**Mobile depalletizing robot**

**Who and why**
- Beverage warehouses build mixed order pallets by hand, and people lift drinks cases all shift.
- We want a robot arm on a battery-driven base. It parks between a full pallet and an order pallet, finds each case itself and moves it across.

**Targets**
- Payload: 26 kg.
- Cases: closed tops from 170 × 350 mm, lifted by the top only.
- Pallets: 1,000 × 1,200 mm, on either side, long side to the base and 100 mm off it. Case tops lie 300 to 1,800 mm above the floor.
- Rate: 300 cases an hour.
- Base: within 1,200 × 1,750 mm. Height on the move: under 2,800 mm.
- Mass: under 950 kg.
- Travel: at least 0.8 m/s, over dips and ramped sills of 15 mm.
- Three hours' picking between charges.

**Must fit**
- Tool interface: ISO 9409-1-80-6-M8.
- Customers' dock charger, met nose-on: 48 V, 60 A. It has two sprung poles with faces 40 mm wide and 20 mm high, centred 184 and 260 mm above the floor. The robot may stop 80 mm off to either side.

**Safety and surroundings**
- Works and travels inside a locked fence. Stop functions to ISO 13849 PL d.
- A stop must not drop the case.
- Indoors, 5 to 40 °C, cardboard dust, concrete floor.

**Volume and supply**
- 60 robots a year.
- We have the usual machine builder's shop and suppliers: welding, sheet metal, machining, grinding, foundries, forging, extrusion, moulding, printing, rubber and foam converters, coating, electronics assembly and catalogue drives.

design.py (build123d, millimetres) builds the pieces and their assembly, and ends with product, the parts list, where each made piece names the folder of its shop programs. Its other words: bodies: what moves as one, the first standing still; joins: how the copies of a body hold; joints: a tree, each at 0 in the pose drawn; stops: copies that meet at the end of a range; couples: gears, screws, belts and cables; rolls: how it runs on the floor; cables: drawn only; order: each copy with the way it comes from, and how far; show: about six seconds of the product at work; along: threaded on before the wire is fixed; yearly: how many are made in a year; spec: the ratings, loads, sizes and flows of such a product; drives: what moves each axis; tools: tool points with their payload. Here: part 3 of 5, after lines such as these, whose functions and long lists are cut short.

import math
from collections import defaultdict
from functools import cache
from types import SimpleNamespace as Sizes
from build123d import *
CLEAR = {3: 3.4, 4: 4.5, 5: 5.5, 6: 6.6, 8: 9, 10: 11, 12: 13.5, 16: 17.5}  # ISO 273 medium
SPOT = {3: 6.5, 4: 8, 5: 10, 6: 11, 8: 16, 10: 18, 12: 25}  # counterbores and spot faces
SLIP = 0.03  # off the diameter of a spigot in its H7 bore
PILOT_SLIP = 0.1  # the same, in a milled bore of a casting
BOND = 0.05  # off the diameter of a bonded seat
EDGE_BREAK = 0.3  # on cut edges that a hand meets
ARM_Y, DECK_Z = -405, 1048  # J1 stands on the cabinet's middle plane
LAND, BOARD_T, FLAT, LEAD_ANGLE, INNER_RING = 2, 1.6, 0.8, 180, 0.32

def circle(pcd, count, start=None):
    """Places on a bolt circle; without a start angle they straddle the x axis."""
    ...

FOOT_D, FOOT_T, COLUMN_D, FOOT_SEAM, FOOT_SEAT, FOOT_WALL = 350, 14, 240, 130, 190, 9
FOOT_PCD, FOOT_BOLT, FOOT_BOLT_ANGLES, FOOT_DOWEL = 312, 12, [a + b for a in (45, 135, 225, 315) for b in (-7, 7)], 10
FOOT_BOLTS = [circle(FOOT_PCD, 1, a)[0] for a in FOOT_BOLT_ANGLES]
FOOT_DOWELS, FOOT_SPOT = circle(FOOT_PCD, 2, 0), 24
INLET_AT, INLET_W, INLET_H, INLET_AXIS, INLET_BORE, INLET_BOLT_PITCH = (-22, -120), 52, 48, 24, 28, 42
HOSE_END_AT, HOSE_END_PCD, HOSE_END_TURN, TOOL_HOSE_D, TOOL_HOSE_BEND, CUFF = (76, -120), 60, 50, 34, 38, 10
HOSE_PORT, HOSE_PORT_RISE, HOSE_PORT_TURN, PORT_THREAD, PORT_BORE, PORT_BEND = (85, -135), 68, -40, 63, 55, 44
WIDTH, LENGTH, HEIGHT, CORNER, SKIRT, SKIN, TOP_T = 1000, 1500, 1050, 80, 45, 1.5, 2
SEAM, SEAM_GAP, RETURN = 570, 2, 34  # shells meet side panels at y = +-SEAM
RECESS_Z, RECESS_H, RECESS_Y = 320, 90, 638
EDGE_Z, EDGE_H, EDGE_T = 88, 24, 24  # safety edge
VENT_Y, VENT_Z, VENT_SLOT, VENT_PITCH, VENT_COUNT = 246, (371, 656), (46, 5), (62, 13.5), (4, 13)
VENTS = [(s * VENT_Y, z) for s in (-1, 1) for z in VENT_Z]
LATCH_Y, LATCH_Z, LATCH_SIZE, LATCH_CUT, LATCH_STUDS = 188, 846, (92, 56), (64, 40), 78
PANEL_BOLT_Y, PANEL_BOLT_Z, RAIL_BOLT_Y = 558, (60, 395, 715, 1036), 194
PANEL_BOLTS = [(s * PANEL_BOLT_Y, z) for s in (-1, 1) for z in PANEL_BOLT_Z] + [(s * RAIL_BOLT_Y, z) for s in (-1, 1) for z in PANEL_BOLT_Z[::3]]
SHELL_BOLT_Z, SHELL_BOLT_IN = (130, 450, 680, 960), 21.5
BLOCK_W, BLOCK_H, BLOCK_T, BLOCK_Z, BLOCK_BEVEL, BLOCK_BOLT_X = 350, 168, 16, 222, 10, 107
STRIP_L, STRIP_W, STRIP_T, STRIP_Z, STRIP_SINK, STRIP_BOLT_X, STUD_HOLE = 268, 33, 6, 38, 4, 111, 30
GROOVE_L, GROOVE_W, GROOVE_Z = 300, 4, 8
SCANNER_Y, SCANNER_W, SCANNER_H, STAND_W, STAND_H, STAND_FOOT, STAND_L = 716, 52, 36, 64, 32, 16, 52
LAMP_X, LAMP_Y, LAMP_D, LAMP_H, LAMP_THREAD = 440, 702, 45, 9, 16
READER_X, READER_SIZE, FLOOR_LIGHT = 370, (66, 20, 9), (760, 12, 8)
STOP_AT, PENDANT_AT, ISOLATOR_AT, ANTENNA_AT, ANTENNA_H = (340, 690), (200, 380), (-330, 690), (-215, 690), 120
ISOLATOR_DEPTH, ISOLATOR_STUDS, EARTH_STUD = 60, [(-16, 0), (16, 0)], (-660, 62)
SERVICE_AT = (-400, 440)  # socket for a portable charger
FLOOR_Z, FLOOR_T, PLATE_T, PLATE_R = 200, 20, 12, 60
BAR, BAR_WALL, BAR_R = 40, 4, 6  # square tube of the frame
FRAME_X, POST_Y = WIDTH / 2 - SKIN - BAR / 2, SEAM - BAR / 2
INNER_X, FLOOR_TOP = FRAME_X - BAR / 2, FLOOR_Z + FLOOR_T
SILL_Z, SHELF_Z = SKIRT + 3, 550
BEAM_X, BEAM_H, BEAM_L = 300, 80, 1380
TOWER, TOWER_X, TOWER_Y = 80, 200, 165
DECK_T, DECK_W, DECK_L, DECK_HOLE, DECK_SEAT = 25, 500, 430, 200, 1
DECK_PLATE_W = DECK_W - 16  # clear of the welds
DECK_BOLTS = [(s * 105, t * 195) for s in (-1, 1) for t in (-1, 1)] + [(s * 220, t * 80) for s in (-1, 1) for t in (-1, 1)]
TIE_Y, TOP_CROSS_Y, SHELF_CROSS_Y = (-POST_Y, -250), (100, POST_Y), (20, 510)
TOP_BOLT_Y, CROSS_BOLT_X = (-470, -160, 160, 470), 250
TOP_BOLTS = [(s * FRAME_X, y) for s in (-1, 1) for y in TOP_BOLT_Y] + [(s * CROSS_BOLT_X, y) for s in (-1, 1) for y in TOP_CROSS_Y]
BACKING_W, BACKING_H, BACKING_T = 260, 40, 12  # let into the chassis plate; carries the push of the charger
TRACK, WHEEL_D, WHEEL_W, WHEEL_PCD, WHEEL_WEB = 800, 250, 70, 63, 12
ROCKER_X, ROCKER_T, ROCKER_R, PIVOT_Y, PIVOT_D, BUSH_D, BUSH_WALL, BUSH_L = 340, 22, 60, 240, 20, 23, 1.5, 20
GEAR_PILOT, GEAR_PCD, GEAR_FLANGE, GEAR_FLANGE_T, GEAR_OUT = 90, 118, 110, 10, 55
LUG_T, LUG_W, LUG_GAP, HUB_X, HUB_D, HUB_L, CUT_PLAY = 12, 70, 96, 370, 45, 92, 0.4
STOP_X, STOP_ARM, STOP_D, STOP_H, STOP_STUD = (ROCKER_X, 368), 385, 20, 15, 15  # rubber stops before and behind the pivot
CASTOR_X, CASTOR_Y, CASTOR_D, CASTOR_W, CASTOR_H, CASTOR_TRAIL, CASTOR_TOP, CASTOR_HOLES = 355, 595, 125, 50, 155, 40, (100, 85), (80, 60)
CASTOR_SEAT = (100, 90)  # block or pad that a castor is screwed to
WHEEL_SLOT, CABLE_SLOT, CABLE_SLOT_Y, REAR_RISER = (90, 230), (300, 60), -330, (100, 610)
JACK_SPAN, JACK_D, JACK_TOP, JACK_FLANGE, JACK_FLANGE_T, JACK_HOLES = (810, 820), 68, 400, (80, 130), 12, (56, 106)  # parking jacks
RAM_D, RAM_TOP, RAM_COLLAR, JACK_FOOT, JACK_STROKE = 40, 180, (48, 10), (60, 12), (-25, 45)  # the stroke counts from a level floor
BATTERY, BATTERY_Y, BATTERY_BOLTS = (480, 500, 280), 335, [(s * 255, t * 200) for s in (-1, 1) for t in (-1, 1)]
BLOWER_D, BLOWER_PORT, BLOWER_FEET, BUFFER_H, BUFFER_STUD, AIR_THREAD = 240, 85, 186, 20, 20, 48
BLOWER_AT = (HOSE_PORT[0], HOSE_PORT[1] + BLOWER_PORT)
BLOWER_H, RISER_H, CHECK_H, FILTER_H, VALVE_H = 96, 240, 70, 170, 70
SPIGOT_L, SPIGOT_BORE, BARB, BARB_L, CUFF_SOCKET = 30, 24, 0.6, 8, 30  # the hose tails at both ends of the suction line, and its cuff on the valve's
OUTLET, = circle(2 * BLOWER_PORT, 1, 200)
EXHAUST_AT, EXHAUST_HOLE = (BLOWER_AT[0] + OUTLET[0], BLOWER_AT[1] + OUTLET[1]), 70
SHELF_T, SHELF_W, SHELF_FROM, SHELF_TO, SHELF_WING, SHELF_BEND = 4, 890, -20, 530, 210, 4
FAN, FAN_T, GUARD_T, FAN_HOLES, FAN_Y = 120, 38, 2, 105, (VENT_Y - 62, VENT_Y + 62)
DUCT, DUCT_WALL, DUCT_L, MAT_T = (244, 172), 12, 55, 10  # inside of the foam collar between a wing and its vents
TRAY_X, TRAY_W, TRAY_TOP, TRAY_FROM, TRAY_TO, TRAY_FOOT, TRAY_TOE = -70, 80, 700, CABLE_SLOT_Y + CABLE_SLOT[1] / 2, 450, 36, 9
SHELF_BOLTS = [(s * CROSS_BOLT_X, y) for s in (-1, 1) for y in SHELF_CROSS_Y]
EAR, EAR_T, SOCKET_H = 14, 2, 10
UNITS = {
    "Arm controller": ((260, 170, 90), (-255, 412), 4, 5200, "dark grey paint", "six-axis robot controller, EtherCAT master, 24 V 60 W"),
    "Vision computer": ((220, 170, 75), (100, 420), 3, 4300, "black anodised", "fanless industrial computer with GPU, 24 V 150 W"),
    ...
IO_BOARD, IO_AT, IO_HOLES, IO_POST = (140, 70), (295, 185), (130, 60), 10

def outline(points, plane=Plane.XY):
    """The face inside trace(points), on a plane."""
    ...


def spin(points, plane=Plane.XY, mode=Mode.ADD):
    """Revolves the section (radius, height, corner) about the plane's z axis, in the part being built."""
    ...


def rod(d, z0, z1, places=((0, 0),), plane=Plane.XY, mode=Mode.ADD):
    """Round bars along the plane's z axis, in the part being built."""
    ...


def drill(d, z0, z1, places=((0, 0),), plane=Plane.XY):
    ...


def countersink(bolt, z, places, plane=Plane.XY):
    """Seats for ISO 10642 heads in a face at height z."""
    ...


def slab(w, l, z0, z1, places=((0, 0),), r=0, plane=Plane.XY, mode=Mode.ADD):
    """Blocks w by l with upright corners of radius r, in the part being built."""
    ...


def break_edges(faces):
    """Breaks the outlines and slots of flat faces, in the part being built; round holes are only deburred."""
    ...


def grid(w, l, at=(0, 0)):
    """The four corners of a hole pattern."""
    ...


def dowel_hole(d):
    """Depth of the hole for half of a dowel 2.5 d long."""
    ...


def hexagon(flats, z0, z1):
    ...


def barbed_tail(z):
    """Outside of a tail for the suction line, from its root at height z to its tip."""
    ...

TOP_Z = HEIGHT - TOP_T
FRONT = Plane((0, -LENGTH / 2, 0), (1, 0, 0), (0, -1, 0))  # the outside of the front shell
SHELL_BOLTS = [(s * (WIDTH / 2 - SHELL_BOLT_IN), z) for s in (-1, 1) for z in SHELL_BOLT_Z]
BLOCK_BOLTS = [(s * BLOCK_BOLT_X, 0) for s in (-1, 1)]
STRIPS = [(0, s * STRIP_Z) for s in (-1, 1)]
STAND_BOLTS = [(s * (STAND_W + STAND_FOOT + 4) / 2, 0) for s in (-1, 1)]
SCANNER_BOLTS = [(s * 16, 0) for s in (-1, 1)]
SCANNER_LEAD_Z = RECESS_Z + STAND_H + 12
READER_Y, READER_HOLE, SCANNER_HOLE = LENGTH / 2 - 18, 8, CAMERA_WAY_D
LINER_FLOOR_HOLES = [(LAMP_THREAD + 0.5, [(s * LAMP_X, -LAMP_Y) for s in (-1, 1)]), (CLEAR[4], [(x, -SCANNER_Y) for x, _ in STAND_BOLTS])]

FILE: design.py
def make_safety_edge():
    def face(t):
        x, y = WIDTH / 2 + t, LENGTH / 2 + t
        return [(-x, -SEAM), (-x, -y, CORNER + t), (x, -y, CORNER + t), (x, -SEAM)]
    with BuildPart() as edge:
        extrude(outline(face(0) + face(EDGE_T)[::-1], Plane.XY.offset(EDGE_Z)), EDGE_H / 2, both=True)
        fillet(edge.edges().filter_by(lambda e: abs((e @ 0).Z - (e @ 1).Z) < 0.1 and (e @ 0.5).Y < -SEAM - 1 and
                                      math.hypot(max(abs((e @ 0.5).X) - WIDTH / 2 + CORNER, 0), max(-(e @ 0.5).Y - LENGTH / 2 + CORNER, 0)) > CORNER + 1), EDGE_H / 2 - 2)
    return edge.part


STRIP_BOLTS = [(s * STRIP_BOLT_X, 0) for s in (-1, 1)]
STRIP_SCREWS = [(6, [(0, 0)]), (5, STRIP_BOLTS)]
STRIP_TAPS = [(x, z) for x, _ in STRIP_BOLTS for _, z in STRIPS]
STRIP_R, STRIP_PLAY, BEVEL_ANGLE, GROOVE_DEPTH, BLOCK_SINK, SPACER_D, SPACER_RIM = 4, 0.4, 60, 2, 7, 9, 1
TERMINAL_D, TERMINAL_L, LUG_PALM, LUG_REACH, LUG_BARREL = 12, 16, 2, 24, 7.5  # copper sleeve and ring terminal
LUG_SEAT = BLOCK_T - STRIP_SINK - TERMINAL_L

def make_contact_block():
    with BuildPart() as part:
        slab(BLOCK_W, BLOCK_H, 0, BLOCK_T - BLOCK_BEVEL)
        extrude(part.faces().sort_by(Axis.Z)[-1], BLOCK_BEVEL, taper=BEVEL_ANGLE)
        slab(STRIP_L + STRIP_PLAY, STRIP_W + STRIP_PLAY, BLOCK_T - STRIP_SINK, BLOCK_T, STRIPS, STRIP_R, mode=Mode.SUBTRACT)
        with BuildSketch(Plane.XY.offset(BLOCK_T)):  # creepage grooves between the poles
            with Locations((0, -GROOVE_Z), (0, GROOVE_Z)):
                SlotOverall(GROOVE_L, GROOVE_W)
        extrude(amount=-GROOVE_DEPTH, mode=Mode.SUBTRACT)
        drill(TERMINAL_D + 0.5, 0, BLOCK_T, STRIPS)
        drill(SPACER_D, 0, BLOCK_T, BLOCK_BOLTS)
        drill(SPOT[6], BLOCK_T - BLOCK_SINK, BLOCK_T, BLOCK_BOLTS)
        drill(5, 0, BLOCK_T, STRIP_TAPS)
    return part.part


def make_spacer_sleeve():
    """Takes the screw's preload off the plastic."""
    top = BLOCK_T - BLOCK_SINK
    with BuildPart() as sleeve:
        rod(SPACER_D - 0.1, 0, top)
        rod(SPOT[6] - 0.2, top, top + SPACER_RIM)
        drill(CLEAR[6], 0, top + SPACER_RIM)
    return sleeve.part


def make_contact_strip():
    with BuildPart() as strip:
        slab(STRIP_L, STRIP_W, 0, STRIP_T, r=STRIP_R)
        for bolt, places in STRIP_SCREWS:
            drill(CLEAR[bolt], 0, STRIP_T, places)
            countersink(bolt, STRIP_T, places)
    return strip.part


def make_cable_lug():
    with BuildPart() as lug:
        rod(TERMINAL_D, 0, LUG_PALM)
        slab(LUG_REACH - 10, LUG_BARREL, 0, LUG_PALM, [(LUG_REACH / 2 - 5, 0)])
        rod(LUG_BARREL, LUG_REACH - 13, LUG_REACH, [(0, LUG_BARREL / 2)], Plane.YZ)
        drill(5.5, LUG_REACH - 11, LUG_REACH, [(0, LUG_BARREL / 2)], Plane.YZ)
        drill(6.4, 0, LUG_PALM)
    return lug.part


def vent_slots():
    """The slots of one vent field, about its middle."""
    return [((i - (VENT_COUNT[0] - 1) / 2) * VENT_PITCH[0], (j - (VENT_COUNT[1] - 1) / 2) * VENT_PITCH[1]) for j in range(VENT_COUNT[1]) for i in range(VENT_COUNT[0])]


LATCHES = [(s * LATCH_Y, LATCH_Z) for s in (-1, 1)]
LATCH_PINS = [(s * LATCH_STUDS / 2, 0) for s in (-1, 1)]
VENT_SLOTS = [(u + du, v + dv) for u, v in VENTS for du, dv in vent_slots()]


def side_panel_blank():
    """Flat, without its vents: x along the cabinet, y up."""
    with BuildSketch() as blank:
        with Locations((0, (SKIRT + TOP_Z) / 2)):
            RectangleRounded(2 * (SEAM - SEAM_GAP), TOP_Z - SKIRT, 2)
        with Locations(*LATCHES):
            RectangleRounded(*LATCH_CUT, 3, mode=Mode.SUBTRACT)
        with Locations(*PANEL_BOLTS, *[(u + du, v) for u, v in LATCHES for du, _ in LATCH_PINS]):
            Circle(CLEAR[4] / 2, mode=Mode.SUBTRACT)
    return blank.sketch


def make_side_panel():
    """z points outward, where the vents' edges are broken."""
    with BuildPart() as vent:
        with BuildSketch():
            SlotOverall(*VENT_SLOT)
        extrude(amount=SKIN - EDGE_BREAK)
        with BuildSketch(Plane.XY.offset(SKIN)):
            SlotOverall(*(size + 2 * EDGE_BREAK for size in VENT_SLOT))
        extrude(amount=-EDGE_BREAK, taper=45)
    with BuildPart() as panel:
        extrude(side_panel_blank(), SKIN)
        break_edges(panel.faces().filter_by(Plane.XY))
        with Locations(*VENT_SLOTS):
            add(vent.part, mode=Mode.SUBTRACT)
    return panel.part


def make_flush_latch():
    w, h = LATCH_CUT
    with BuildPart() as latch:
        slab(*LATCH_SIZE, 0, 2.5, r=4)
        slab(w - 1, h - 1, 0, -16, r=3)
        slab(w - 5, h - 5, 2.5, -14, r=2, mode=Mode.SUBTRACT)
        slab(w / 2, h - 12, 2, -14, [(0, 3.5)], r=2)  # paddle
        rod(4, 0, -8, LATCH_PINS)
    return latch.part


PENDANT_LEAD = (-150, -20)  # behind the foot
FOOT_GAP, FOOT_CORD = 2, 3  # a sponge cord seals the cover round the foot
TOP_HOLES = [(FOOT_D + 2 * FOOT_GAP, [(0, ARM_Y)]), (PORT_THREAD + 1, [HOSE_PORT, ISOLATOR_AT, SERVICE_AT]), (22.3, [STOP_AT]), (LAMP_THREAD + 0.5, [PENDANT_LEAD, ANTENNA_AT]), (CLEAR[4], TOP_BOLTS)]


def top_cover_blank():
    with BuildPart() as top:
        slab(WIDTH, LENGTH, 0, TOP_T, r=CORNER)
        for d, places in TOP_HOLES:
            drill(d, 0, TOP_T, places)
    return top.part


def make_top_cover():
    with BuildPart() as top:
        add(top_cover_blank())
        break_edges(top.faces().filter_by(Plane.XY))
    return top.part


def make_mushroom_button():
    with BuildPart() as button:
        spin([(0, -45), (11, -45), (11, 0), (15, 0), (15, 6), (9, 6), (9, 14), (20, 16), (20, 26, 8), (0, 28)])
    return button.part


def make_isolator():
    with BuildPart() as switch:
        rod(PORT_THREAD, 0, 15 - ISOLATOR_DEPTH)
        rod(20, 0, -ISOLATOR_DEPTH, ISOLATOR_STUDS)  # shrouded studs
        spin([(0, 0), (38, 0), (38, 6, 2), (0, 6)])
        slab(44, 12, 6, 20, r=5)
    return switch.part


def make_service_socket():
    with BuildPart() as socket:
        rod(PORT_THREAD, 0, 15 - ISOLATOR_DEPTH)
        rod(20, 0, -ISOLATOR_DEPTH, ISOLATOR_STUDS)  # shrouded studs
        spin([(0, 0), (38, 0), (38, 4, 1), (32, 4), (32, 12, 3), (0, 12)])  # flange and cap
    return socket.part


def make_antenna():
    with BuildPart() as antenna:
        spin([(0, -14), (LAMP_THREAD / 2, -14), (LAMP_THREAD / 2, 0), (12, 0), (12, 12, 3), (5, 16), (3.5, ANTENNA_H, 2), (0, ANTENNA_H)])
    return antenna.part


MAGNET, MAGNETS = (20, 3), [(0, -35), (0, 35)]


def disc(d, height):
    with BuildPart() as part:
        rod(d, 0, height)
    return part.part


def make_pendant():
    """Hand-held box for start, stop and jogging one axis at a time; its magnets keep it on the deck."""
    with BuildPart() as pendant:
        slab(56, 130, 0, 30, r=16)
        fillet(pendant.faces().sort_by(Axis.Z)[-1].edges(), 8)
        rod(28, 30, 38, [(0, -36)])  # stop
        rod(16, 30, 35, [(-10, -4), (10, -4)])  # key switch and axis selector
        rod(12, 30, 32, [(-10, 20), (10, 20), (0, 42)])  # jog either way, and start
        slab(6, 44, 6, 20, [(-28, 0)], 2)  # three-position enabling switch
        drill(MAGNET[0] + 0.1, 0, MAGNET[1], MAGNETS)
    return pendant.part


# ================================================================ chassis
AXLE_Z = WHEEL_D / 2
HEAD_Z = DECK_Z - DECK_T - PLATE_T
CASTORS = grid(2 * CASTOR_X, 2 * CASTOR_Y)
BLOWER_BOLTS = grid(BLOWER_FEET, BLOWER_FEET, BLOWER_AT)
BUMP_STOPS = {s: [(s * x, PIVOT_Y + t * STOP_ARM) for x, t in zip(STOP_X, (-1, 1))] for s in (-1, 1)}
TRAY_BOLTS = [[(TRAY_X + s * TRAY_W / 4, y + TRAY_FOOT - TRAY_TOE) for s in (-1, 1)] for y in (TRAY_FROM + SHELF_T, TRAY_TO)]  # in the chassis plate, and in the shelf
JACKS = grid(*JACK_SPAN)
JACK_BOLTS = [p for at in JACKS for p in grid(*JACK_HOLES, at)]
PLATE_TAPS = [(8, [(x, y + BATTERY_Y) for x, y in BATTERY_BOLTS] + BLOWER_BOLTS + JACK_BOLTS), (6, BUMP_STOPS[-1] + BUMP_STOPS[1] + TRAY_BOLTS[0])]


def chassis_blank():
    with BuildPart() as plate:
        slab(2 * INNER_X, LENGTH - 8, 0, FLOOR_T, r=PLATE_R)
        slab(*WHEEL_SLOT, 0, FLOOR_T, [(s * TRACK / 2, 0) for s in (-1, 1)], 10, mode=Mode.SUBTRACT)
        slab(*CABLE_SLOT, 0, FLOOR_T, [(0, CABLE_SLOT_Y)], 20, mode=Mode.SUBTRACT)
        slab(BACKING_W + 2, 2 * (SKIN + BACKING_T), 0, FLOOR_T, [(0, -LENGTH / 2)], mode=Mode.SUBTRACT)
        drill(30, 0, FLOOR_T, [REAR_RISER])
        drill(EXHAUST_HOLE, 0, FLOOR_T, [EXHAUST_AT])
        drill(JACK_D + 1, 0, FLOOR_T, JACKS)
    return plate.part


def make_chassis_plate():
    with BuildPart() as plate:
        add(chassis_blank())
        break_edges(plate.faces().filter_by(Plane.XY))
        for d, places in PLATE_TAPS:
            drill(d, 0, FLOOR_T, places)
    return plate.part


def bar(w, h, z0, z1, holes=()):
    """Hollow section along z. holes: (diameter, tapped, place on the outside, way in, depth)."""
    return Sizes(w=w, h=h, z0=z0, z1=z1, holes=holes)


def outer_tap(z, across=0):
    return 4, True, (BAR / 2, across, z), (-1, 0, 0), BAR_WALL


def upper_tap(z):
    return 4, True, (0, BAR / 2, z), (0, -1, 0), BAR_WALL


SIDE_RUN = POST_Y - BAR / 2
PANEL_RISE = PANEL_BOLT_Z[0] - SILL_Z - BAR / 2
CORNER_POST = bar(BAR, BAR, SILL_Z, DECK_Z, [(4, True, (s * BAR / 2, POST_Y - PANEL_BOLT_Y, z), (-s, 0, 0), BAR_WALL) for z in PANEL_BOLT_Z for s in (-1, 1)] +
                  [(d, False, (0, s * BAR / 2, z), (0, -s, 0), BAR_WALL) for z in SHELL_BOLT_Z for s, d in ((1, 13), (-1, CLEAR[6] + 1))])  # the heads pass the near wall
SILL = bar(BAR, BAR, -SIDE_RUN, SIDE_RUN, [outer_tap(s * RAIL_BOLT_Y, PANEL_RISE) for s in (-1, 1)])
TOP_RAIL = bar(BAR, BAR, -SIDE_RUN, SIDE_RUN, [outer_tap(s * RAIL_BOLT_Y, PANEL_BOLT_Z[-1] - DECK_Z + BAR / 2) for s in (-1, 1)] + [upper_tap(y) for y in TOP_BOLT_Y])
MID_RAIL = bar(BAR, BAR, -SIDE_RUN, SIDE_RUN)
CROSS_RAIL = bar(BAR, BAR, -INNER_X, INNER_X, [upper_tap(s * CROSS_BOLT_X) for s in (-1, 1)])
TIE = bar(BAR, BAR, DECK_W / 2, INNER_X)
FLOOR_BEAM = bar(BAR, BEAM_H, -BEAM_L / 2, BEAM_L / 2)
TOWER_POST = bar(TOWER, TOWER, FLOOR_TOP, HEAD_Z, [(8, False, (TOWER / 2, 0, FLOOR_TOP + 60), (-1, 0, 0), BAR_WALL)])  # vent for welding


def hollow_bar(b):
    with BuildPart() as tube:
        slab(b.w, b.h, b.z0, b.z1, r=BAR_R)
        slab(b.w - 2 * BAR_WALL, b.h - 2 * BAR_WALL, b.z0, b.z1, r=BAR_R - BAR_WALL, mode=Mode.SUBTRACT)
        for d, _, at, way, depth in b.holes:
            drill(d, 0, depth + 1, plane=Plane(at, z_dir=way))
    return tube.part


def make_corner_post():
    with BuildPart() as post:
        add(hollow_bar(CORNER_POST))
        break_edges(post.faces().sort_by(Axis.Z)[:1])  # its lower end is open under the skirt
    return post.part


def make_sill():
    return hollow_bar(SILL)


def make_top_rail():
    return hollow_bar(TOP_RAIL)


def make_mid_rail():
    return hollow_bar(MID_RAIL)


def make_cross_rail():
    return hollow_bar(CROSS_RAIL)


def make_tie():
    return hollow_bar(TIE)


def make_floor_beam():
    return hollow_bar(FLOOR_BEAM)


def make_tower_post():
    return hollow_bar(TOWER_POST)


def tower_blank(w, t):
    with BuildPart() as plate:
        slab(w, DECK_L, 0, t, r=10)
        drill(DECK_HOLE, 0, t)
    return plate.part


def make_tower_head():
    with BuildPart() as head:
        add(tower_blank(DECK_W, PLATE_T))
        drill(12, 0, PLATE_T, DECK_BOLTS)
    return head.part


def make_deck_plate():
    with BuildPart() as deck:
        add(tower_blank(DECK_PLATE_W, DECK_T))
        drill(CLEAR[12], 0, DECK_T, DECK_BOLTS)
        countersink(12, DECK_T, DECK_BOLTS)
        drill(FOOT_D + 4, DECK_T - DECK_SEAT, DECK_T)  # faced for the foot
        drill(FOOT_BOLT, 0, DECK_T, FOOT_BOLTS)
        drill(FOOT_DOWEL, DECK_T - DECK_SEAT - dowel_hole(FOOT_DOWEL), DECK_T, FOOT_DOWELS)
    return deck.part


def make_backing_bar():
    with BuildPart() as backing:
        slab(BACKING_W, BACKING_H, 0, -BACKING_T, [(0, FLOOR_Z + BACKING_H / 2 - BLOCK_Z)])
        drill(6, 0, -BACKING_T, BLOCK_BOLTS)
    return backing.part


# ================================================================ running gear
# Rocker, lugs and drive unit are drawn with x along the cabinet, y up from the axle and z along it.
PAD_Z = CASTOR_H + PLATE_T - AXLE_Z  # top of the castor's pad and of the rocker's nose
PAD_FROM, PAD_TO, NOSE = CASTOR_Y - CASTOR_SEAT[1] / 2, CASTOR_Y + CASTOR_SEAT[1] / 2, PIVOT_Y - STOP_ARM - STOP_D
LUG_OUTLINE = [(-LUG_W / 2, FLOOR_Z - AXLE_Z), (-LUG_W / 2, -30, 25), (LUG_W / 2, -30, 25), (LUG_W / 2, FLOOR_Z - AXLE_Z)]
ROCKER_OUTLINE = [(NOSE, PAD_Z, 4), (NOSE, PAD_Z - 25, 10), (-ROCKER_R, -ROCKER_R, 30), (PIVOT_Y + 40, -ROCKER_R, 200), (PAD_FROM - 65, PAD_Z - 30, 30), (PAD_FROM, PAD_Z - PLATE_T),
                  (PAD_FROM, PAD_Z), (PAD_TO, PAD_Z), (PAD_TO, PAD_Z + 8), (PAD_FROM, ROCKER_R - 3, 100), (PIVOT_Y, ROCKER_R), (5 - ROCKER_R, ROCKER_R, 20), (-ROCKER_R - 20, PAD_Z, 20)]
GEAR_BOLTS, WHEEL_BOLTS = circle(GEAR_PCD, 4), circle(WHEEL_PCD, 6)


def plate(points, t):
    with BuildPart() as part:
        extrude(outline(points, Plane.XY.offset(-t / 2)), t, dir=(0, 0, 1))
    return part.part


def make_pivot_lug():
    with BuildPart() as lug:
        add(plate(LUG_OUTLINE, LUG_T))
        drill(PIVOT_D, -LUG_T, LUG_T)
    return lug.part


def make_rocker():
    with BuildPart() as rocker:
        add(plate(ROCKER_OUTLINE, ROCKER_T))
        break_edges(rocker.faces().filter_by(Plane.XY))
        drill(GEAR_PILOT + CUT_PLAY, -ROCKER_T, ROCKER_T)
        drill(8, -ROCKER_T, ROCKER_T, GEAR_BOLTS)
        drill(HUB_D + CUT_PLAY, -ROCKER_T, ROCKER_T, [(PIVOT_Y, 0)])
    return rocker.part


def make_rocker_hub():
    """Wide enough that the loads of wheel and castor fall between its two bushes."""
    with BuildPart() as hub:
        spin([(BUSH_D / 2, -HUB_L / 2, -BUSH_WALL), (HUB_D / 2, -HUB_L / 2, -1), (HUB_D / 2, HUB_L / 2, -1), (BUSH_D / 2, HUB_L / 2, -BUSH_WALL)])
    return hub.part


def castor_seat(t):
    with BuildPart() as seat:
        slab(*CASTOR_SEAT, 0, t)
        drill(8, 0, min(t, CASTOR_THREAD), grid(*CASTOR_HOLES))
    return seat.part


def make_castor_pad():
    return castor_seat(PLATE_T)


def make_castor_block():
    return castor_seat(FLOOR_Z - CASTOR_H)


def make_bump_stop():
    with BuildPart() as stop:
        rod(STOP_D, 0, -STOP_H)
        rod(6, 0, STOP_STUD)
    return stop.part


def make_pivot_bush():
    with BuildPart() as bush:
        rod(30, 0, BUSH_WALL)
        rod(BUSH_D, 0, -BUSH_L)
        drill(PIVOT_D + SLIP, -BUSH_L, BUSH_WALL)
    return bush.part


def make_wheel_motor():
    """Braked servo motor on a planetary gearbox; z = 0 is its flange's seat."""
    with BuildPart() as motor:
        rod(GEAR_PILOT - PILOT_SLIP, 0, 30)
        slab(GEAR_FLANGE, GEAR_FLANGE, 0, -GEAR_FLANGE_T, r=12)
        rod(100, 0, -105)
        slab(80, 80, -105, -265, r=12)
        rod(22, 40, 58, [(0, -230)], Plane((0, 0, 0), (0, -1, 0), (-1, 0, 0)))  # hybrid plug
        slab(100, 16, -254, -262, [(-80, 0)], 4)  # the brake's hand release, which latches; it is reached with a side panel off
        drill(CLEAR[8], 0, -GEAR_FLANGE_T, GEAR_BOLTS)
        drill(80.6, 30, 4)
    return motor.part


def make_wheel_motor_output():
    with BuildPart() as output:
        rod(80, 4.3, GEAR_OUT)
        rod(40 - SLIP, GEAR_OUT, GEAR_OUT + 6)
        drill(8, GEAR_OUT, GEAR_OUT - 16, WHEEL_BOLTS)
    return output.part


WHEEL_SEAT = ROCKER_X - ROCKER_T / 2 + GEAR_OUT - TRACK / 2  # from the wheel's middle plane


def make_drive_wheel():
    r, w = WHEEL_D / 2, WHEEL_W / 2
    with BuildPart() as wheel:
        spin([(20, WHEEL_SEAT), (r - 32, WHEEL_SEAT, 6), (r - 30, -w), (r, -w, 6), (r, w, 6), (r - 30, w), (r - 32, WHEEL_SEAT + WHEEL_WEB, 6), (20, WHEEL_SEAT + WHEEL_WEB)])
        drill(CLEAR[8], -w, w, WHEEL_BOLTS)
    return wheel.part


CASTOR_PLATE_T, CASTOR_THREAD, CASTOR_AXLE = 6, 16, CASTOR_D / 2 - CASTOR_H


def make_castor_plate():
    with BuildPart() as top:
        slab(*CASTOR_TOP, -CASTOR_PLATE_T, 0, r=10)
        rod(76, -CASTOR_PLATE_T, -15)
        rod(30, -15, -23)
        rod(42, -23, -26)
        drill(CLEAR[8], 0, -CASTOR_PLATE_T, grid(*CASTOR_HOLES))
    return top.part


def make_castor_fork():
    with BuildPart() as fork:
        rod(82, -15.1, -22.9)
        for s in (-1, 1):
            extrude(outline([(-26, -22), (CASTOR_TRAIL - 18, CASTOR_AXLE - 16, 12), (CASTOR_TRAIL + 20, CASTOR_AXLE - 16, 12), (26, -22)], Plane.YZ.offset(s * (CASTOR_W / 2 + 2))), 5, dir=(s, 0, 0))
        rod(20, -CASTOR_W / 2 - 8, CASTOR_W / 2 + 8, [(CASTOR_TRAIL, CASTOR_AXLE)], Plane.YZ)
        drill(30.2, -15, -23)
    return fork.part


def make_castor_wheel():
    r, w = CASTOR_D / 2, CASTOR_W / 2
    with BuildPart() as wheel:
        spin([(10.05, -w - 1.8), (24, -w - 1.8), (26, -8), (r - 22, -8), (r - 20, -w), (r, -w, 6), (r, w, 6), (r - 20, w), (r - 22, 8), (26, 8), (24, w + 1.8), (10.05, w + 1.8)])
    return wheel.part


def make_jack():
    """Gear motor and self-locking screw; its flange bears on the chassis plate from below. z = 0 is the floor."""
    low, (collar, collar_h) = JACK_FOOT[1] + JACK_STROKE[1] + 3, RAM_COLLAR
    with BuildPart() as jack:
        spin([(0, low), (JACK_FOOT[0] / 2, low, -2), (JACK_FOOT[0] / 2, FLOOR_Z), (JACK_D / 2, FLOOR_Z), (JACK_D / 2, JACK_TOP, -2), (0, JACK_TOP)])
        slab(*JACK_FLANGE, FLOOR_Z - JACK_FLANGE_T, FLOOR_Z, r=10)
        hexagon(13, JACK_TOP, JACK_TOP + 12)  # winds it up by hand
        drill(CLEAR[8], FLOOR_Z - JACK_FLANGE_T, FLOOR_Z, grid(*JACK_HOLES))
        drill(RAM_D + 0.1, low, RAM_TOP)
        drill(collar + 0.1, RAM_TOP - collar_h + JACK_STROKE[0], RAM_TOP + JACK_STROKE[1])
    return jack.part


def make_jack_ram():
    (foot, foot_h), (collar, collar_h) = JACK_FOOT, RAM_COLLAR
    with BuildPart() as ram:
        spin([(0, 0), (foot / 2, 0, 2), (foot / 2, foot_h, -3), (RAM_D / 2, foot_h), (RAM_D / 2, RAM_TOP - collar_h), (collar / 2, RAM_TOP - collar_h), (collar / 2, RAM_TOP), (0, RAM_TOP)])
    return ram.part


# ================================================================ supply, vacuum and controls
BATTERY_SOCKETS = [(-140, 220), (-175, 220), (-210, 220)]  # plus, minus, monitor


def make_battery():
    w, l, h = BATTERY
    with BuildPart() as battery:
        slab(w, l, 0, h, r=10)
        slab(w + 60, l - 40, 0, 4, r=6)
        drill(CLEAR[8], 0, 4, BATTERY_BOLTS)
        rod(26, l / 2, l / 2 + 20, BATTERY_SOCKETS, Plane.XZ)
        grips = [(s * (w / 2 - 65), l / 2 + 15) for s in (-1, 1)]  # it is drawn out backward on to a lift table
        slab(110, 50, 130, 146, grips, 8)
        slab(90, 28, 130, 146, grips, 6, mode=Mode.SUBTRACT)
    return battery.part


def make_buffer():
    with BuildPart() as buffer:
        rod(30, 0, BUFFER_H)
        rod(8, -BUFFER_STUD, BUFFER_H + BUFFER_STUD)
    return buffer.part


BLOWER_BASE_T = 6


def make_blower():
    """Side-channel blower, motor upright, with an inlet riser and an outlet through its base."""
    top = BLOWER_H
    with BuildPart() as blower:
        slab(BLOWER_FEET + 40, BLOWER_FEET + 40, 0, BLOWER_BASE_T, r=20)
        spin([(0, BLOWER_BASE_T), (60, BLOWER_BASE_T), (60, 24), (BLOWER_D / 2, 24, 26), (BLOWER_D / 2, top, 12), (52, top), (52, RISER_H, 8), (0, RISER_H)])
        rod(AIR_THREAD + 10, top - 10, RISER_H, [(0, -BLOWER_PORT)])
        rod(AIR_THREAD + 10, 0, 45, [OUTLET])
        spin([(BLOWER_PORT - 20, 40, 12), (BLOWER_PORT + 20, 40, 12), (BLOWER_PORT + 20, top - 14, 12), (BLOWER_PORT - 20, top - 14, 12)], mode=Mode.SUBTRACT)  # side channel
        drill(AIR_THREAD - 10, 60, RISER_H, [(0, -BLOWER_PORT)])
        drill(AIR_THREAD - 10, 0, 60, [OUTLET])
        drill(AIR_THREAD, 0, 20, [OUTLET])
        drill(AIR_THREAD, RISER_H - 20, RISER_H, [(0, -BLOWER_PORT)])
        drill(CLEAR[8], 0, BLOWER_BASE_T, grid(BLOWER_FEET, BLOWER_FEET))
    return blower.part


def make_silencer():
    """Hangs through the chassis plate, and blows the hot air out backward under the floor."""
    with BuildPart() as can:
        spin([(19, 18), (AIR_THREAD / 2, 18), (AIR_THREAD / 2, 0), (29, 0), (29, -50), (45, -50, 8), (45, -160, 8), (0, -160), (0, -157), (42, -157, 6), (42, -53, 6), (19, -53)])
        drill(AIR_THREAD - 10, 0, -50, [(0, -128)], Plane.XZ)
    return can.part


def make_air_filter():
    with BuildPart() as can:
        spin([(19, -18), (AIR_THREAD / 2, -18), (AIR_THREAD / 2, 0), (34, 0), (34, 14), (60, 14, 10), (60, FILTER_H - 24, 10), (32, FILTER_H - 24), (32, FILTER_H), (AIR_THREAD / 2, FILTER_H),
              (AIR_THREAD / 2, FILTER_H - 20), (19, FILTER_H - 20), (19, FILTER_H - 28), (57, FILTER_H - 28, 8), (57, 18, 8), (19, 18)])
    return can.part


def make_non_return_valve():
    with BuildPart() as valve:
        spin([(19, -18), (AIR_THREAD / 2, -18), (AIR_THREAD / 2, 0), (32, 0, -1), (32, CHECK_H - 20), (AIR_THREAD / 2, CHECK_H - 20), (19, CHECK_H - 20)])
        hexagon(60, CHECK_H - 20, CHECK_H)
        drill(AIR_THREAD, CHECK_H - 20, CHECK_H)
    return valve.part


def make_release_valve():
    top = VALVE_H + SPIGOT_L
    with BuildPart() as valve:
        rod(AIR_THREAD, 0, -18)
        slab(76, 76, 0, VALVE_H, r=10)
        spin([(0, VALVE_H), *barbed_tail(VALVE_H), (0, top)])  # hose tail
        rod(44, 38, 90, [(0, 35)], Plane.YZ)  # solenoid
        drill(SPIGOT_BORE, -18, top)
    return valve.part


def make_suction_cuff():
    """The suction line's helix is screwed into its socket and bonded; its soft end goes over the valve's barb, under a clip."""
    r, neck, socket, seat = INLET_BORE / 2, TOOL_HOSE_D / 2 - 1 - BOND, TOOL_HOSE_D / 2 + 0.2, SPIGOT_L + 6
    with BuildPart() as cuff:
        spin([(r, 0), (neck, 0), (neck, SPIGOT_L - 2), (socket + 3, seat - 2), (socket + 3, seat + CUFF_SOCKET), (socket, seat + CUFF_SOCKET, -1), (socket, seat), (r, seat)])
    return cuff.part


FILTER_Z = FLOOR_TOP + BUFFER_H + RISER_H + CHECK_H
VALVE_Z = FILTER_Z + FILTER_H
SHELF_TOP = SHELF_Z + SHELF_T
FAN_Z = VENT_Z[1]
FAN_PLACES, FAN_BORE = [(y, FAN_Z) for y in FAN_Y], FAN - 6
FAN_BOLTS = [p for at in FAN_PLACES for p in grid(FAN_HOLES, FAN_HOLES, at)[::2]]  # two a fan, across its corners


def unit_ears(name):
    (w, _, _), (x, y) = UNITS[name][:2]
    return [(x + s * (w + EAR + 2) / 2, y) for s in (-1, 1)]


def unit_sockets(name):
    (w, _, _), _, count = UNITS[name][:3]
    return [((k + 0.5) * w / count - w / 2, 0) for k in range(count)]


UNIT_BOLTS = [p for name in UNITS for p in unit_ears(name)]
SHELF_TAPS = [(4, UNIT_BOLTS + TRAY_BOLTS[1]), (3, grid(*IO_HOLES, IO_AT))]


def make_shelf():
    def face(t):
        x, z, r = SHELF_W / 2 - t, SHELF_Z + t, SHELF_BEND + SHELF_T - t
        return [(-x, SHELF_Z + SHELF_WING), (-x, z, r), (x, z, r), (x, SHELF_Z + SHELF_WING)]
    with BuildPart() as shelf:
        extrude(outline(face(0) + face(SHELF_T)[::-1], Plane.XZ.offset(-SHELF_FROM)), SHELF_TO - SHELF_FROM, dir=(0, 1, 0))
        for d, places in [*SHELF_TAPS, (CLEAR[4], SHELF_BOLTS)]:
            drill(d, SHELF_Z, SHELF_TOP, places)
        drill(FAN_BORE, -SHELF_W, SHELF_W, FAN_PLACES, Plane.YZ)
        drill(4, -SHELF_W, SHELF_W, FAN_BOLTS, Plane.YZ)
    return shelf.part


TIE_SLOT, TIE_YS, TIE_ZS = (4, 12), range(-225, TRAY_TO - 50, 100), range(300, TRAY_TOP - 50, 100)  # for cable ties
TIE_XS = [TRAY_X + s * (TRAY_W / 2 - 8) for s in (-1, 1)]


def make_cable_tray():
    """A bridge of strip: the cables climb its front leg from the slot in the floor, and lie tied on it between the units."""
    def face(t):
        y0, y1, z, outer, inner = TRAY_FROM + t, TRAY_TO - t, TRAY_TOP - t, SHELF_BEND + SHELF_T - t, SHELF_BEND + t
        return [(TRAY_FROM + SHELF_T + TRAY_FOOT, FLOOR_TOP + t), (y0, FLOOR_TOP + t, outer), (y0, z, outer), (y1, z, outer), (y1, SHELF_TOP + SHELF_T - t, inner), (TRAY_TO + TRAY_FOOT, SHELF_TOP + SHELF_T - t)]
    with BuildPart() as tray:
        extrude(outline(face(0) + face(SHELF_T)[::-1], Plane.YZ.offset(TRAY_X)), TRAY_W / 2, both=True)
        slab(*TIE_SLOT, TRAY_TOP, TRAY_TOP - SHELF_T, [(x, y) for x in TIE_XS for y in TIE_YS], mode=Mode.SUBTRACT)
        slab(*TIE_SLOT, -TRAY_FROM, -TRAY_FROM - SHELF_T, [(x, z) for x in TIE_XS for z in TIE_ZS], plane=Plane.XZ, mode=Mode.SUBTRACT)
        drill(CLEAR[6], FLOOR_TOP, FLOOR_TOP + SHELF_T, TRAY_BOLTS[0])
        drill(CLEAR[4], SHELF_TOP, SHELF_TOP + SHELF_T, TRAY_BOLTS[1])
    return tray.part


DUCT_R = 10


def make_fan_duct():
    """The side panel presses on it, so that the fans draw outside air only."""
    with BuildPart() as duct:
        slab(DUCT[0] + 2 * DUCT_WALL, DUCT[1] + 2 * DUCT_WALL, 0, DUCT_L, r=DUCT_R + DUCT_WALL)
        slab(*DUCT, 0, DUCT_L, r=DUCT_R, mode=Mode.SUBTRACT)
    return duct.part


def make_fan():
    with BuildPart() as fan:
        slab(FAN, FAN, 0, FAN_T, r=6)
        drill(FAN_BORE, 0, FAN_T)
        rod(48, 0, FAN_T - 4)
        slab(FAN - 2, 6, 0, 3)
        with Locations((0, 0, FAN_T / 2)), PolarLocations(38, 7), Locations(Rot(35, 0, 0)):
            Box(32, 26, 1.5)
        drill(CLEAR[4], 0, FAN_T, grid(FAN_HOLES, FAN_HOLES))
    return fan.part


def make_fan_guard():
    with BuildPart() as guard:
        with BuildSketch():
            for r in range(FAN_BORE // 2 + 1, 10, -8):
                Circle(r)
                Circle(r - 2, mode=Mode.SUBTRACT)
            for turn in (45, -45):
                SlotCenterToCenter(FAN_HOLES * math.sqrt(2), 7, turn)
            with Locations(*grid(FAN_HOLES, FAN_HOLES)):
                Circle(CLEAR[4] / 2, mode=Mode.SUBTRACT)
        extrude(amount=GUARD_T)
    return guard.part


def control_unit(name):
    w, l, h = UNITS[name][0]
    with BuildPart() as unit:
        slab(w, l, 0, h, r=3)
        slab(w + 2 * EAR + 2, min(l, 60) - 8, 0, EAR_T, r=3)
        drill(CLEAR[4], 0, EAR_T, [(s * (w + EAR + 2) / 2, 0) for s in (-1, 1)])
        slab(min(16, w / UNITS[name][2] - 3), 16, h, h + SOCKET_H, unit_sockets(name))
    return unit.part


def make_switching_board():
    with BuildPart() as board:
        slab(*IO_BOARD, 0, BOARD_T)
        drill(3.2, 0, BOARD_T, grid(*IO_HOLES))
    return board.part


# ================================================================ where each copy sits, what it moves with, and when it goes in
AT, BODIES, JOINS, ORDER, JOINTS, COUPLES, DRIVES, CABLES = defaultdict(list), defaultdict(list), [], [], [], [], [], []
UP, DOWN, FLIP, HERE = (0, 0, 1), (0, 0, -1), Rot(180, 0, 0), Location()


def point(frame, x=0, y=0, z=0):
    return [round(v, 3) for v in (frame * Pos(x, y, z)).position]


def toward(frame, way=UP):
    return [round(v, 6) for v in (frame * Pos(*way)).position - frame.position]


def place(piece, places, body):
    """Registers copies of a piece and gives their names."""
    names = []
    for at in places if isinstance(places, list) else [places]:
        AT[piece].append(at)
        names.append(f"{piece}-{len(AT[piece])}")
    BODIES[body] += names
    return names


def put(steps, copies, way=None, travel=0, **how):
    steps.append({"put": copies, **({"from": list(way), "travel": travel} if way else {}), **how})
    return copies


def mount(steps, piece, places, body, way=None, travel=0, **joins):
    """Places copies and puts them in as one step; a keyword joins each to other copies: weld=[...]."""
    names = put(steps, place(piece, places, body), way, travel)
    JOINS.extend([name, other, kind] for kind, others in joins.items() for name in names for other in others)
    return names


def spots(frame, places, z=0, turn=HERE):
    return [frame * Pos(u, v, z) * turn for u, v in places]

def screws(steps, d, length, frame, places, z, body, way=UP, kind="Screw", travel=0):
    """Screws whose heads bear at height z of a frame, and which come from its +z or -z side."""
    return mount(steps, f"{kind} M{d}x{length}", spots(frame, places, z, HERE if way == UP else FLIP), body, toward(frame, way), travel or length + 10)


def dowels(steps, d, frame, places, z, body, held_by):
    return mount(steps, f"Dowel {d}", spots(frame, places, z - 1.25 * d), body, toward(frame), 30, press=held_by)


def group(name):
    ORDER.append({"group": name, "steps": []})
    return ORDER[-1]["steps"]


def hinge(name, on, moves, frame, axis=UP, **more):
    JOINTS.append({"name": name, "type": "hinge", "on": on, "moves": moves, "at": point(frame), "axis": toward(frame, axis), **more})


def rounded_way(corners, radius):
    """A way through corners (body, point), each rounded to the radius."""
    points, through = [Vector(p) for _, p in corners], []
    ways = [(b - a).normalized() for a, b in zip(points, points[1:])]
    runs = [0, *(radius * math.tan(math.radians(a.get_angle(b)) / 2) for a, b in zip(ways, ways[1:])), 0]
    for k, way in enumerate(ways):
        start, end = points[k] + way * runs[k], points[k + 1] - way * runs[k + 1]
        for body, p in [(corners[k][0], start)] + [(corners[k + 1][0], end)] * ((end - start).dot(way) > 0.5):
            if not through or (p - Vector(through[-1][1])).length > 0.5:
                through.append([body, [round(v, 2) for v in p], [round(v, 4) for v in way]])
    return through


def cable(d, corners, finish="black rubber"):
    CABLES.append({"d": d, "finish": finish, "through": rounded_way(corners, 3.3 * d)})


def beside(through, *offsets, twist=0):
    """Paths that run alongside another. An offset counts at its first point, and is carried along; the twist is spread over the whole way."""
    paths, steps = [], [math.dist(a[1], b[1]) for a, b in zip(through[:1] + through, through)]
    for offset in map(Vector, offsets):
        paths.append([])
        before = Vector(through[0][2])
        for (body, at, way), step in zip(through, steps):
            way = Vector(way)
            if before.cross(way).length > 1e-3:
                offset = offset.rotate(Axis((0, 0, 0), before.cross(way)), before.get_angle(way))
            offset = offset.rotate(Axis((0, 0, 0), way), twist * step / sum(steps))
            paths[-1].append([body, [round(v, 2) for v in Vector(at) + offset], list(way)])
            before = way
    return paths


def backward(through):
    return [[body, at, [-v for v in way]] for body, at, way in through[::-1]]


def on(body, frame, *points):
    return [(body, point(frame, *p)) for p in points]


# ---------------------------------------------------------------- chassis and running gear
def across(x, y, z, side=1):
    return Plane((x, y, z), (0, side, 0), (side, 0, 0)).location


def along(side, z, x=FRAME_X):
    return Plane((side * x, 0, z), (side, 0, 0), (0, -side, 0)).location


def build_frame():
    """The welded frame."""
    o, b = ORDER, "chassis"
    floor = mount(o, "Chassis plate", Pos(0, 0, FLOOR_Z), b)
    mount(o, "Floor beam", [along(s, FLOOR_TOP + BEAM_H / 2, BEAM_X) for s in (-1, 1)], b, UP, 100, weld=floor)
    mount(o, "Backing bar", FRONT.location * Pos(0, BLOCK_Z, -SKIN), b, (0, -1, 0), 50, weld=floor)
    lugs = [across(s * HUB_X + t * (LUG_GAP + LUG_T) / 2, PIVOT_Y, AXLE_Z) for s in (-1, 1) for t in (-1, 1)]
    mount(o, "Pivot lug", lugs, b, DOWN, 120, weld=floor)
    mount(o, "Castor block", spots(HERE, CASTORS[:2], CASTOR_H), b, DOWN, 60, weld=floor)
    posts = mount(o, "Tower post", spots(HERE, grid(2 * TOWER_X, 2 * TOWER_Y, (0, ARM_Y))), b, UP, 100, weld=floor)
    head = mount(o, "Tower head", Pos(0, ARM_Y, HEAD_Z), b, UP, 50, weld=posts)
    rails = {}
    for s in (-1, 1):
        ends = [mount(o, "Corner post", Pos(s * FRAME_X, t * POST_Y) * Rot(0, 0, 90 + 90 * t), b, (s, 0, 0), 60, weld=floor)[0] for t in (-1, 1)]
        mount(o, "Sill", along(s, SILL_Z + BAR / 2), b, (s, 0, 0), 60, weld=ends)
        mid = mount(o, "Mid rail", along(s, SHELF_Z - BAR / 2), b, (s, 0, 0), 60, weld=ends)
        top = mount(o, "Top rail", along(s, DECK_Z - BAR / 2), b, (s, 0, 0), 60, weld=ends)
        for y, other in zip(TIE_Y, (ends[:1], top)):
            mount(o, "Tie", across(0, y, DECK_Z - BAR / 2, s), b, UP, 60, weld=head + other)
        rails[s] = mid + top + ends[1:]
    mount(o, "Cross rail", [across(0, y, SHELF_Z - BAR / 2) for y in SHELF_CROSS_Y], b, UP, 60, weld=[rails[s][0] for s in (-1, 1)])
    for k, y in enumerate(TOP_CROSS_Y, 1):
        mount(o, "Cross rail", across(0, y, DECK_Z - BAR / 2), b, UP, 60, weld=[rails[s][k] for s in (-1, 1)])
    deck = mount(o, "Deck plate", Pos(0, ARM_Y, DECK_Z - DECK_T), b, UP, 50)
    screws(o, 12, 40, Pos(0, ARM_Y), DECK_BOLTS, DECK_Z, b, kind="Sunk screw")
    dowels(o, FOOT_DOWEL, Pos(0, ARM_Y), FOOT_DOWELS, DECK_Z - DECK_SEAT, b, deck)


ROLLING, STOPS = [], []


def build_running_gear():
    """The cabinet stands on two front castors and two bogies. Each bogie's rocker shares its load 3 to 2 between drive wheel and rear castor,
    so the braked wheels keep their grip over 19 mm of sill or hollow, and the whole weight resists tipping."""
    arm_r = math.hypot(STOP_ARM + STOP_D / 2, FLOOR_Z - STOP_H - AXLE_Z)
    swing = round(math.degrees(math.asin((FLOOR_Z - STOP_H - AXLE_Z) / arm_r) - math.asin(PAD_Z / arm_r)), 2)
    for s, side in ((-1, "left"), (1, "right")):
        arm, wheel, frame = f"{side} rocker", f"{side} wheel", across(s * ROCKER_X, 0, AXLE_Z)
        out, pivot, g = frame * (HERE if s > 0 else FLIP), across(s * HUB_X, PIVOT_Y, AXLE_Z), group(f"{side} drive unit")
        rocker = mount(g, "Rocker", frame, arm)
        boss = mount(g, "Rocker hub", pivot, arm, (s, 0, 0), 60, weld=rocker)
        pad = mount(g, "Castor pad", Pos(s * CASTOR_X, CASTOR_Y, CASTOR_H), arm, DOWN, 30, weld=rocker)
        for turn in (HERE, FLIP):
            mount(g, "Pivot bush", pivot * turn * Pos(0, 0, HUB_L / 2), arm, toward(pivot * turn), 30, press=boss)
        gear = out * Pos(0, 0, -ROCKER_T / 2)
        motor = put(g, place("Wheel motor", gear, arm) + place("Wheel motor output", gear, wheel), (-s, 0, 0), 80)
        screws(g, 8, 25, gear, GEAR_BOLTS, -GEAR_FLANGE_T, arm, DOWN)
        hub = out * Pos(0, 0, TRACK / 2 - ROCKER_X)
        tyre = mount(g, "Drive wheel", hub, wheel, (s, 0, 0), 60)
        screws(g, 8, 25, hub, WHEEL_BOLTS, WHEEL_SEAT + WHEEL_WEB, wheel)
        bumpers = mount(ORDER, "Bump stop", spots(HERE, BUMP_STOPS[s], FLOOR_Z), "chassis", DOWN, 30)
        put(ORDER, [f"@{side} drive unit"], DOWN, 260)
        inner = pivot * (FLIP if s > 0 else HERE) * Pos(0, 0, LUG_GAP / 2 + LUG_T)
        mount(ORDER, "Pivot screw", inner, "chassis", (-s, 0, 0), 150)
        mount(ORDER, "Nut M16", inner * Pos(0, 0, -LUG_GAP - 2 * LUG_T) * FLIP, "chassis", (s, 0, 0), 30)
        hinge(arm, "chassis", arm, pivot, range=[-swing, swing], holds_by="load")  # on a level floor it stands at 0
        hinge(wheel, arm, wheel, frame)
        STOPS.extend({"joint": arm, "at": at, "between": [piece, bumper]} for at, piece, bumper in zip((-swing, swing), rocker + pad, bumpers))
        DRIVES.append({"joint": wheel, "by": motor, "rated": 72, "peak": 140, "speed": 460, "brake": True})
        ROLLING.append([wheel, tyre[0]])
    for k, ((x, y), body) in enumerate(zip(CASTORS, ("chassis", "chassis", "right rocker", "left rocker")), 1):
        top, fork, wheel = Pos(x, y, CASTOR_H), f"castor {k} swivel", f"castor {k} wheel"
        axle = top * across(0, CASTOR_TRAIL, CASTOR_AXLE)
        parts = put(ORDER, place("Castor plate", top, body) + place("Castor fork", top, fork) + place("Castor wheel", axle, wheel), DOWN, 200)
        screws(ORDER, 8, 16, top, grid(*CASTOR_HOLES), -CASTOR_PLATE_T, body, DOWN, travel=FLOOR_Z)
        hinge(fork, body, fork, top)
        hinge(wheel, fork, wheel, axle)
        ROLLING.append([wheel, parts[2]])


def build_jacks():
    """The arm works only with the cabinet on its four jacks, which take its weight off the wheels. Their rubber feet hold 2200 N m about J1 at a friction of 0.5:
    three times the 680 N m of a swing, and more than the 1700 N m of J1's brake closing at full speed."""
    for k, at in enumerate(JACKS, 1):
        foot, ram = Pos(*at), f"jack {k}"
        parts = put(ORDER, place("Jack", foot, "chassis") + place("Jack ram", foot, ram), DOWN, JACK_TOP - FLOOR_Z + 40)
        screws(ORDER, 8, 25, foot, grid(*JACK_HOLES), FLOOR_Z - JACK_FLANGE_T, "chassis", DOWN, travel=FLOOR_Z)
        JOINTS.append({"name": ram, "type": "slide", "on": "chassis", "moves": ram, "at": point(foot, z=RAM_TOP), "axis": list(UP), "range": list(JACK_STROKE)})
        STOPS.extend({"joint": ram, "at": end, "between": parts[::-1]} for end in JACK_STROKE)
        DRIVES.append({"joint": ram, "by": parts, "rated": 4500, "peak": 6000, "speed": 20, "brake": True})


# ---------------------------------------------------------------- supply, vacuum, controls and skin
def build_equipment():
    o, b = ORDER, "chassis"
    battery = Pos(0, BATTERY_Y, FLOOR_TOP)
    mount(o, "Buffer", spots(HERE, BLOWER_BOLTS, FLOOR_TOP), b, UP, 30)
    put(o, place("Blower", Pos(*BLOWER_AT, FLOOR_TOP + BUFFER_H), b), path=[[0, 0, BUFFER_STUD + 2], [0, 1000, 0]])
    for s in (-1, 1):
        feet = spots(HERE, [p for p in BLOWER_BOLTS if s * (p[0] - BLOWER_AT[0]) > 0], FLOOR_TOP + BUFFER_H + BLOWER_BASE_T)
        put(o, place("Nut M8", feet, b), path=[[0, 0, 130], [s * 600, 0, 0]])
    mount(o, "Silencer", Pos(*EXHAUST_AT, FLOOR_TOP + BUFFER_H), b, DOWN, 100)
    mount(o, "Non-return valve", Pos(*HOSE_PORT, FILTER_Z - CHECK_H), b, UP, 40)
    mount(o, "Air filter", Pos(*HOSE_PORT, FILTER_Z), b, UP, 40)
    valve, tail = mount(o, "Release valve", Pos(*HOSE_PORT, VALVE_Z), b, UP, 40), Pos(*HOSE_PORT, VALVE_Z + VALVE_H)
    clip = mount(o, "Hose clip", tail * Pos(0, 0, SPIGOT_L / 2 - 4), b, UP, 40)
    cuff = put(o, place("Suction cuff", tail, b), in_place="threaded")
    JOINS.extend([[cuff[0], valve[0], "press"], [clip[0], cuff[0], "clamp"]])
    mount(o, "Battery", battery, b, (0, 1, 0), 700)
    screws(o, 8, 16, battery, BATTERY_BOLTS, 4, b)
    g = group("control shelf")
    shelf = mount(g, "Shelf", HERE, b)
    for s in (-1, 1):
        wing = across(s * (SHELF_W / 2 - SHELF_T), 0, 0)
        mount(g, "Fan", spots(wing, FAN_PLACES, -FAN_T * (s > 0)), b, (-s, 0, 0), 50)
        mount(g, "Fan guard", spots(wing, FAN_PLACES, -s * FAN_T - GUARD_T * (s > 0)), b, (-s, 0, 0), 20)
        screws(g, 4, 45, wing, FAN_BOLTS, -s * (FAN_T + GUARD_T), b, DOWN if s > 0 else UP)
    for name, (_, at, *_) in UNITS.items():
        mount(g, name, Pos(*at, SHELF_TOP), b, UP, 120)
    screws(g, 4, 6, HERE, UNIT_BOLTS, SHELF_TOP + EAR_T, b)
    mount(g, f"Standoff M3x{IO_POST}", spots(HERE, grid(*IO_HOLES, IO_AT), SHELF_TOP), b, UP, 20)
    mount(g, "Switching board", Pos(*IO_AT, SHELF_TOP + IO_POST), b, UP, 40)
    screws(g, 3, 6, HERE, grid(*IO_HOLES, IO_AT), SHELF_TOP + IO_POST + BOARD_T, b)
    put(o, ["@control shelf"], path=[[0, 0, 6], [0, 800, 0]])
    screws(o, 4, 8, HERE, SHELF_BOLTS, SHELF_TOP, b)
    put(o, place("Cable tray", HERE, b), path=[[0, 0, 25], [0, -LENGTH, 0]])
    put(o, place("Screw M6x16", spots(HERE, TRAY_BOLTS[0], FLOOR_TOP + SHELF_T), b), path=[[0, 0, 150], [0, 110, 0], [-600, 0, 0]])
    screws(o, 4, 8, HERE, TRAY_BOLTS[1], SHELF_TOP + SHELF_T, b)
    for k, s in enumerate((-1, 1), 1):  # all four fans blow in through the mats; the other vents let the air out
        wing = across(s * SHELF_W / 2, VENT_Y, FAN_Z, s)
        duct = mount(o, "Fan duct", wing, b, (s, 0, 0), 80, glue=shelf)
        mount(o, "Filter mat", wing * Pos(0, 0, DUCT_L / 2), b, (s, 0, 0), 60, press=duct)
        mount(o, "Floor light", across(s * INNER_X, 0, SILL_Z + 14, -s), b, DOWN, 40, glue=[f"Sill-{k}"])


def build_skin():
    o, b = ORDER, "chassis"
    for end, turn in (("Front", HERE), ("Rear", Rot(0, 0, 180))):
        g, face = group(f"{end.lower()} cover"), turn * FRONT.location
        shell = mount(g, "Upper shell", turn, b)
        roof = mount(g, "Recess roof", turn * Pos(0, 0, RECESS_Z + RECESS_H), b, DOWN, 120, weld=shell)
        liner = mount(g, "Recess liner", turn, b, DOWN, 120, weld=shell + roof)
        skirt = mount(g, f"{end} skirt", turn, b, DOWN, 30, weld=shell + liner)
        for sheet, nuts in ((shell, [p for p in SHELL_BOLTS if p[1] > RECESS_Z]), (skirt, [p for p in SHELL_BOLTS if p[1] < RECESS_Z])):
            mount(g, "Clinch nut M6", spots(turn * Plane.XZ.location, nuts, SEAM + SKIN), b, toward(face), 15, press=sheet)
        mount(g, "Grommet", turn * Plane.XZ.location * Pos(0, SCANNER_LEAD_Z, RECESS_Y), b, toward(face), 15, press=liner)
        stand = turn * Pos(0, -SCANNER_Y, RECESS_Z)
        sub = group(f"{end.lower()} scanner")
        ORDER.insert(-1, ORDER.pop())
        mount(sub, "Scanner stand", stand, b)
        mount(sub, "Scanner", stand * Pos(0, 0, STAND_H), b, UP, 40)
        screws(sub, 3, 8, stand, SCANNER_BOLTS, STAND_H - SKIN, b, DOWN)
        put(g, [f"@{end.lower()} scanner"], toward(face), 80)
        screws(g, 4, 10, stand, STAND_BOLTS, -SKIN, b, DOWN, "Button screw")
        mount(g, "Nut M4", spots(stand, STAND_BOLTS, SKIN), b, UP, 12)
        mount(g, "Corner lamp", spots(turn, LINER_FLOOR_HOLES[0][1], RECESS_Z), b, UP, 20)
        mount(g, "Gland nut", spots(turn, LINER_FLOOR_HOLES[0][1], RECESS_Z - SKIN, FLIP), b, DOWN, 20)
        for s in (-1, 1):  # studs for the straps that bond the cover to the frame
            stud = turn * across(s * WIDTH / 2, *EARTH_STUD, s)
            screws(g, 4, 10, stud, [(0, 0)], 0, b, kind="Button screw")
            mount(g, "Nut M4", stud * Pos(0, 0, -SKIN) * FLIP, b, toward(stud, DOWN), 15)
            cable(3, on(b, turn, (s * (WIDTH / 2 - 10), *EARTH_STUD), (s * (FRAME_X - 5), *EARTH_STUD), (s * (FRAME_X - 5), -SEAM - 40, EARTH_STUD[1]),
                        (s * (INNER_X + 5), -SEAM - 20, EARTH_STUD[1]), (s * (INNER_X + 5), -SEAM, EARTH_STUD[1])), "green rubber")
        if end == "Front":
            mount(g, "Dock sensor", Pos(READER_X, -READER_Y, RECESS_Z + RECESS_H) * FLIP, b, DOWN, 20, glue=roof)
        mount(g, "Safety edge", turn, b, toward(face), 220, glue=skirt)
        put(o, [f"@{end.lower()} cover"], toward(face), 220)
        for s in (-1, 1):
            bolts = spots(turn * Plane.XZ.location, [p for p in SHELL_BOLTS if s * p[0] > 0], SEAM - BAR_WALL, FLIP)
            put(o, place("Screw M6x10", bolts, b), path=[toward(turn, (0, 55, 0)), toward(turn, (s * 80, 0, 0))])
    g, pad = group("charging contacts"), FRONT.location * Pos(0, BLOCK_Z)
    mount(g, "Contact block", pad, b)
    strip_top = BLOCK_T - STRIP_SINK + STRIP_T
    mount(g, "Contact strip", spots(pad, STRIPS, BLOCK_T - STRIP_SINK), b, toward(pad), 20)
    screws(g, 5, 16, pad, STRIP_TAPS, strip_top, b, kind="Sunk screw")
    screws(g, 6, 35, pad, STRIPS, strip_top, b, kind="Sunk screw")
    mount(g, "Terminal sleeve", spots(pad, STRIPS, LUG_SEAT), b, toward(pad, DOWN), 40)
    put(o, ["@charging contacts"], toward(pad), 40)
    mount(o, "Spacer sleeve", spots(pad, BLOCK_BOLTS), b, toward(pad), 25)
    screws(o, 6, 22, pad, BLOCK_BOLTS, BLOCK_T - BLOCK_SINK + SPACER_RIM, b)
    for at, way in zip(STRIPS, ([[0, 30, 0], [0, 0, -FLOOR_Z]], [[0, 340, 0], [0, 0, 120], [600, 0, 0]])):  # from below, and from the open side
        for piece, z in (("Cable lug", LUG_SEAT), ("Nut M6", LUG_SEAT - LUG_PALM)):
            put(o, place(piece, spots(pad, [at], z, FLIP), b), path=way)
    g, top = group("deck"), Pos(0, 0, HEIGHT)
    cover = mount(g, "Top cover", Pos(0, 0, TOP_Z), b)
    for piece, at, fastener in (("Hose port", PORT, "Port nut"), ("Mushroom button", top * Pos(*STOP_AT), "Panel nut"), ("Isolator", top * Pos(*ISOLATOR_AT), "Port nut"),
                                ("Service socket", top * Pos(*SERVICE_AT), "Port nut"), ("Lead gland", top * Pos(*PENDANT_LEAD), "Gland nut"), ("Antenna", top * Pos(*ANTENNA_AT), "Gland nut")):
        mount(g, piece, at, b, UP, 70)
        mount(g, fastener, at * Pos(0, 0, -TOP_T) * FLIP, b, DOWN, 70)
    put(o, ["@deck"], UP, 80)
    screws(o, 4, 8, top, TOP_BOLTS, 0, b, kind="Button screw")
    g = group("pendant")
    box = mount(g, "Pendant", top * Pos(*PENDANT_AT), b)
    mount(g, "Pendant magnet", spots(top * Pos(*PENDANT_AT), MAGNETS), b, DOWN, 10, glue=box, magnet=cover)
    put(o, ["@pendant"], UP, 50)


def build_side_panels():
    for s in (-1, 1):
        g, side = group(f"side {s:+}"), across(s * (WIDTH / 2 - SKIN), 0, 0, s)
        mount(g, "Side panel", side, "chassis")
        mount(g, "Flush latch", spots(side, LATCHES, SKIN), "chassis", (s, 0, 0), 30)  # pulls to lift the panel by; the screws hold it
        mount(g, "Nut M4", spots(side, [(u + du, v) for u, v in LATCHES for du, _ in LATCH_PINS], 0, FLIP), "chassis", (-s, 0, 0), 20)
        put(ORDER, [f"@side {s:+}"], (s, 0, 0), 40)
        screws(ORDER, 4, 8, side, PANEL_BOLTS, SKIN, "chassis", kind="Button screw")


# ---------------------------------------------------------------- arm
PORT = Pos(*HOSE_PORT, HEIGHT) * Rot(0, 0, -HOSE_PORT_TURN)
BASE = Pos(0, ARM_Y, DECK_Z - DECK_SEAT)
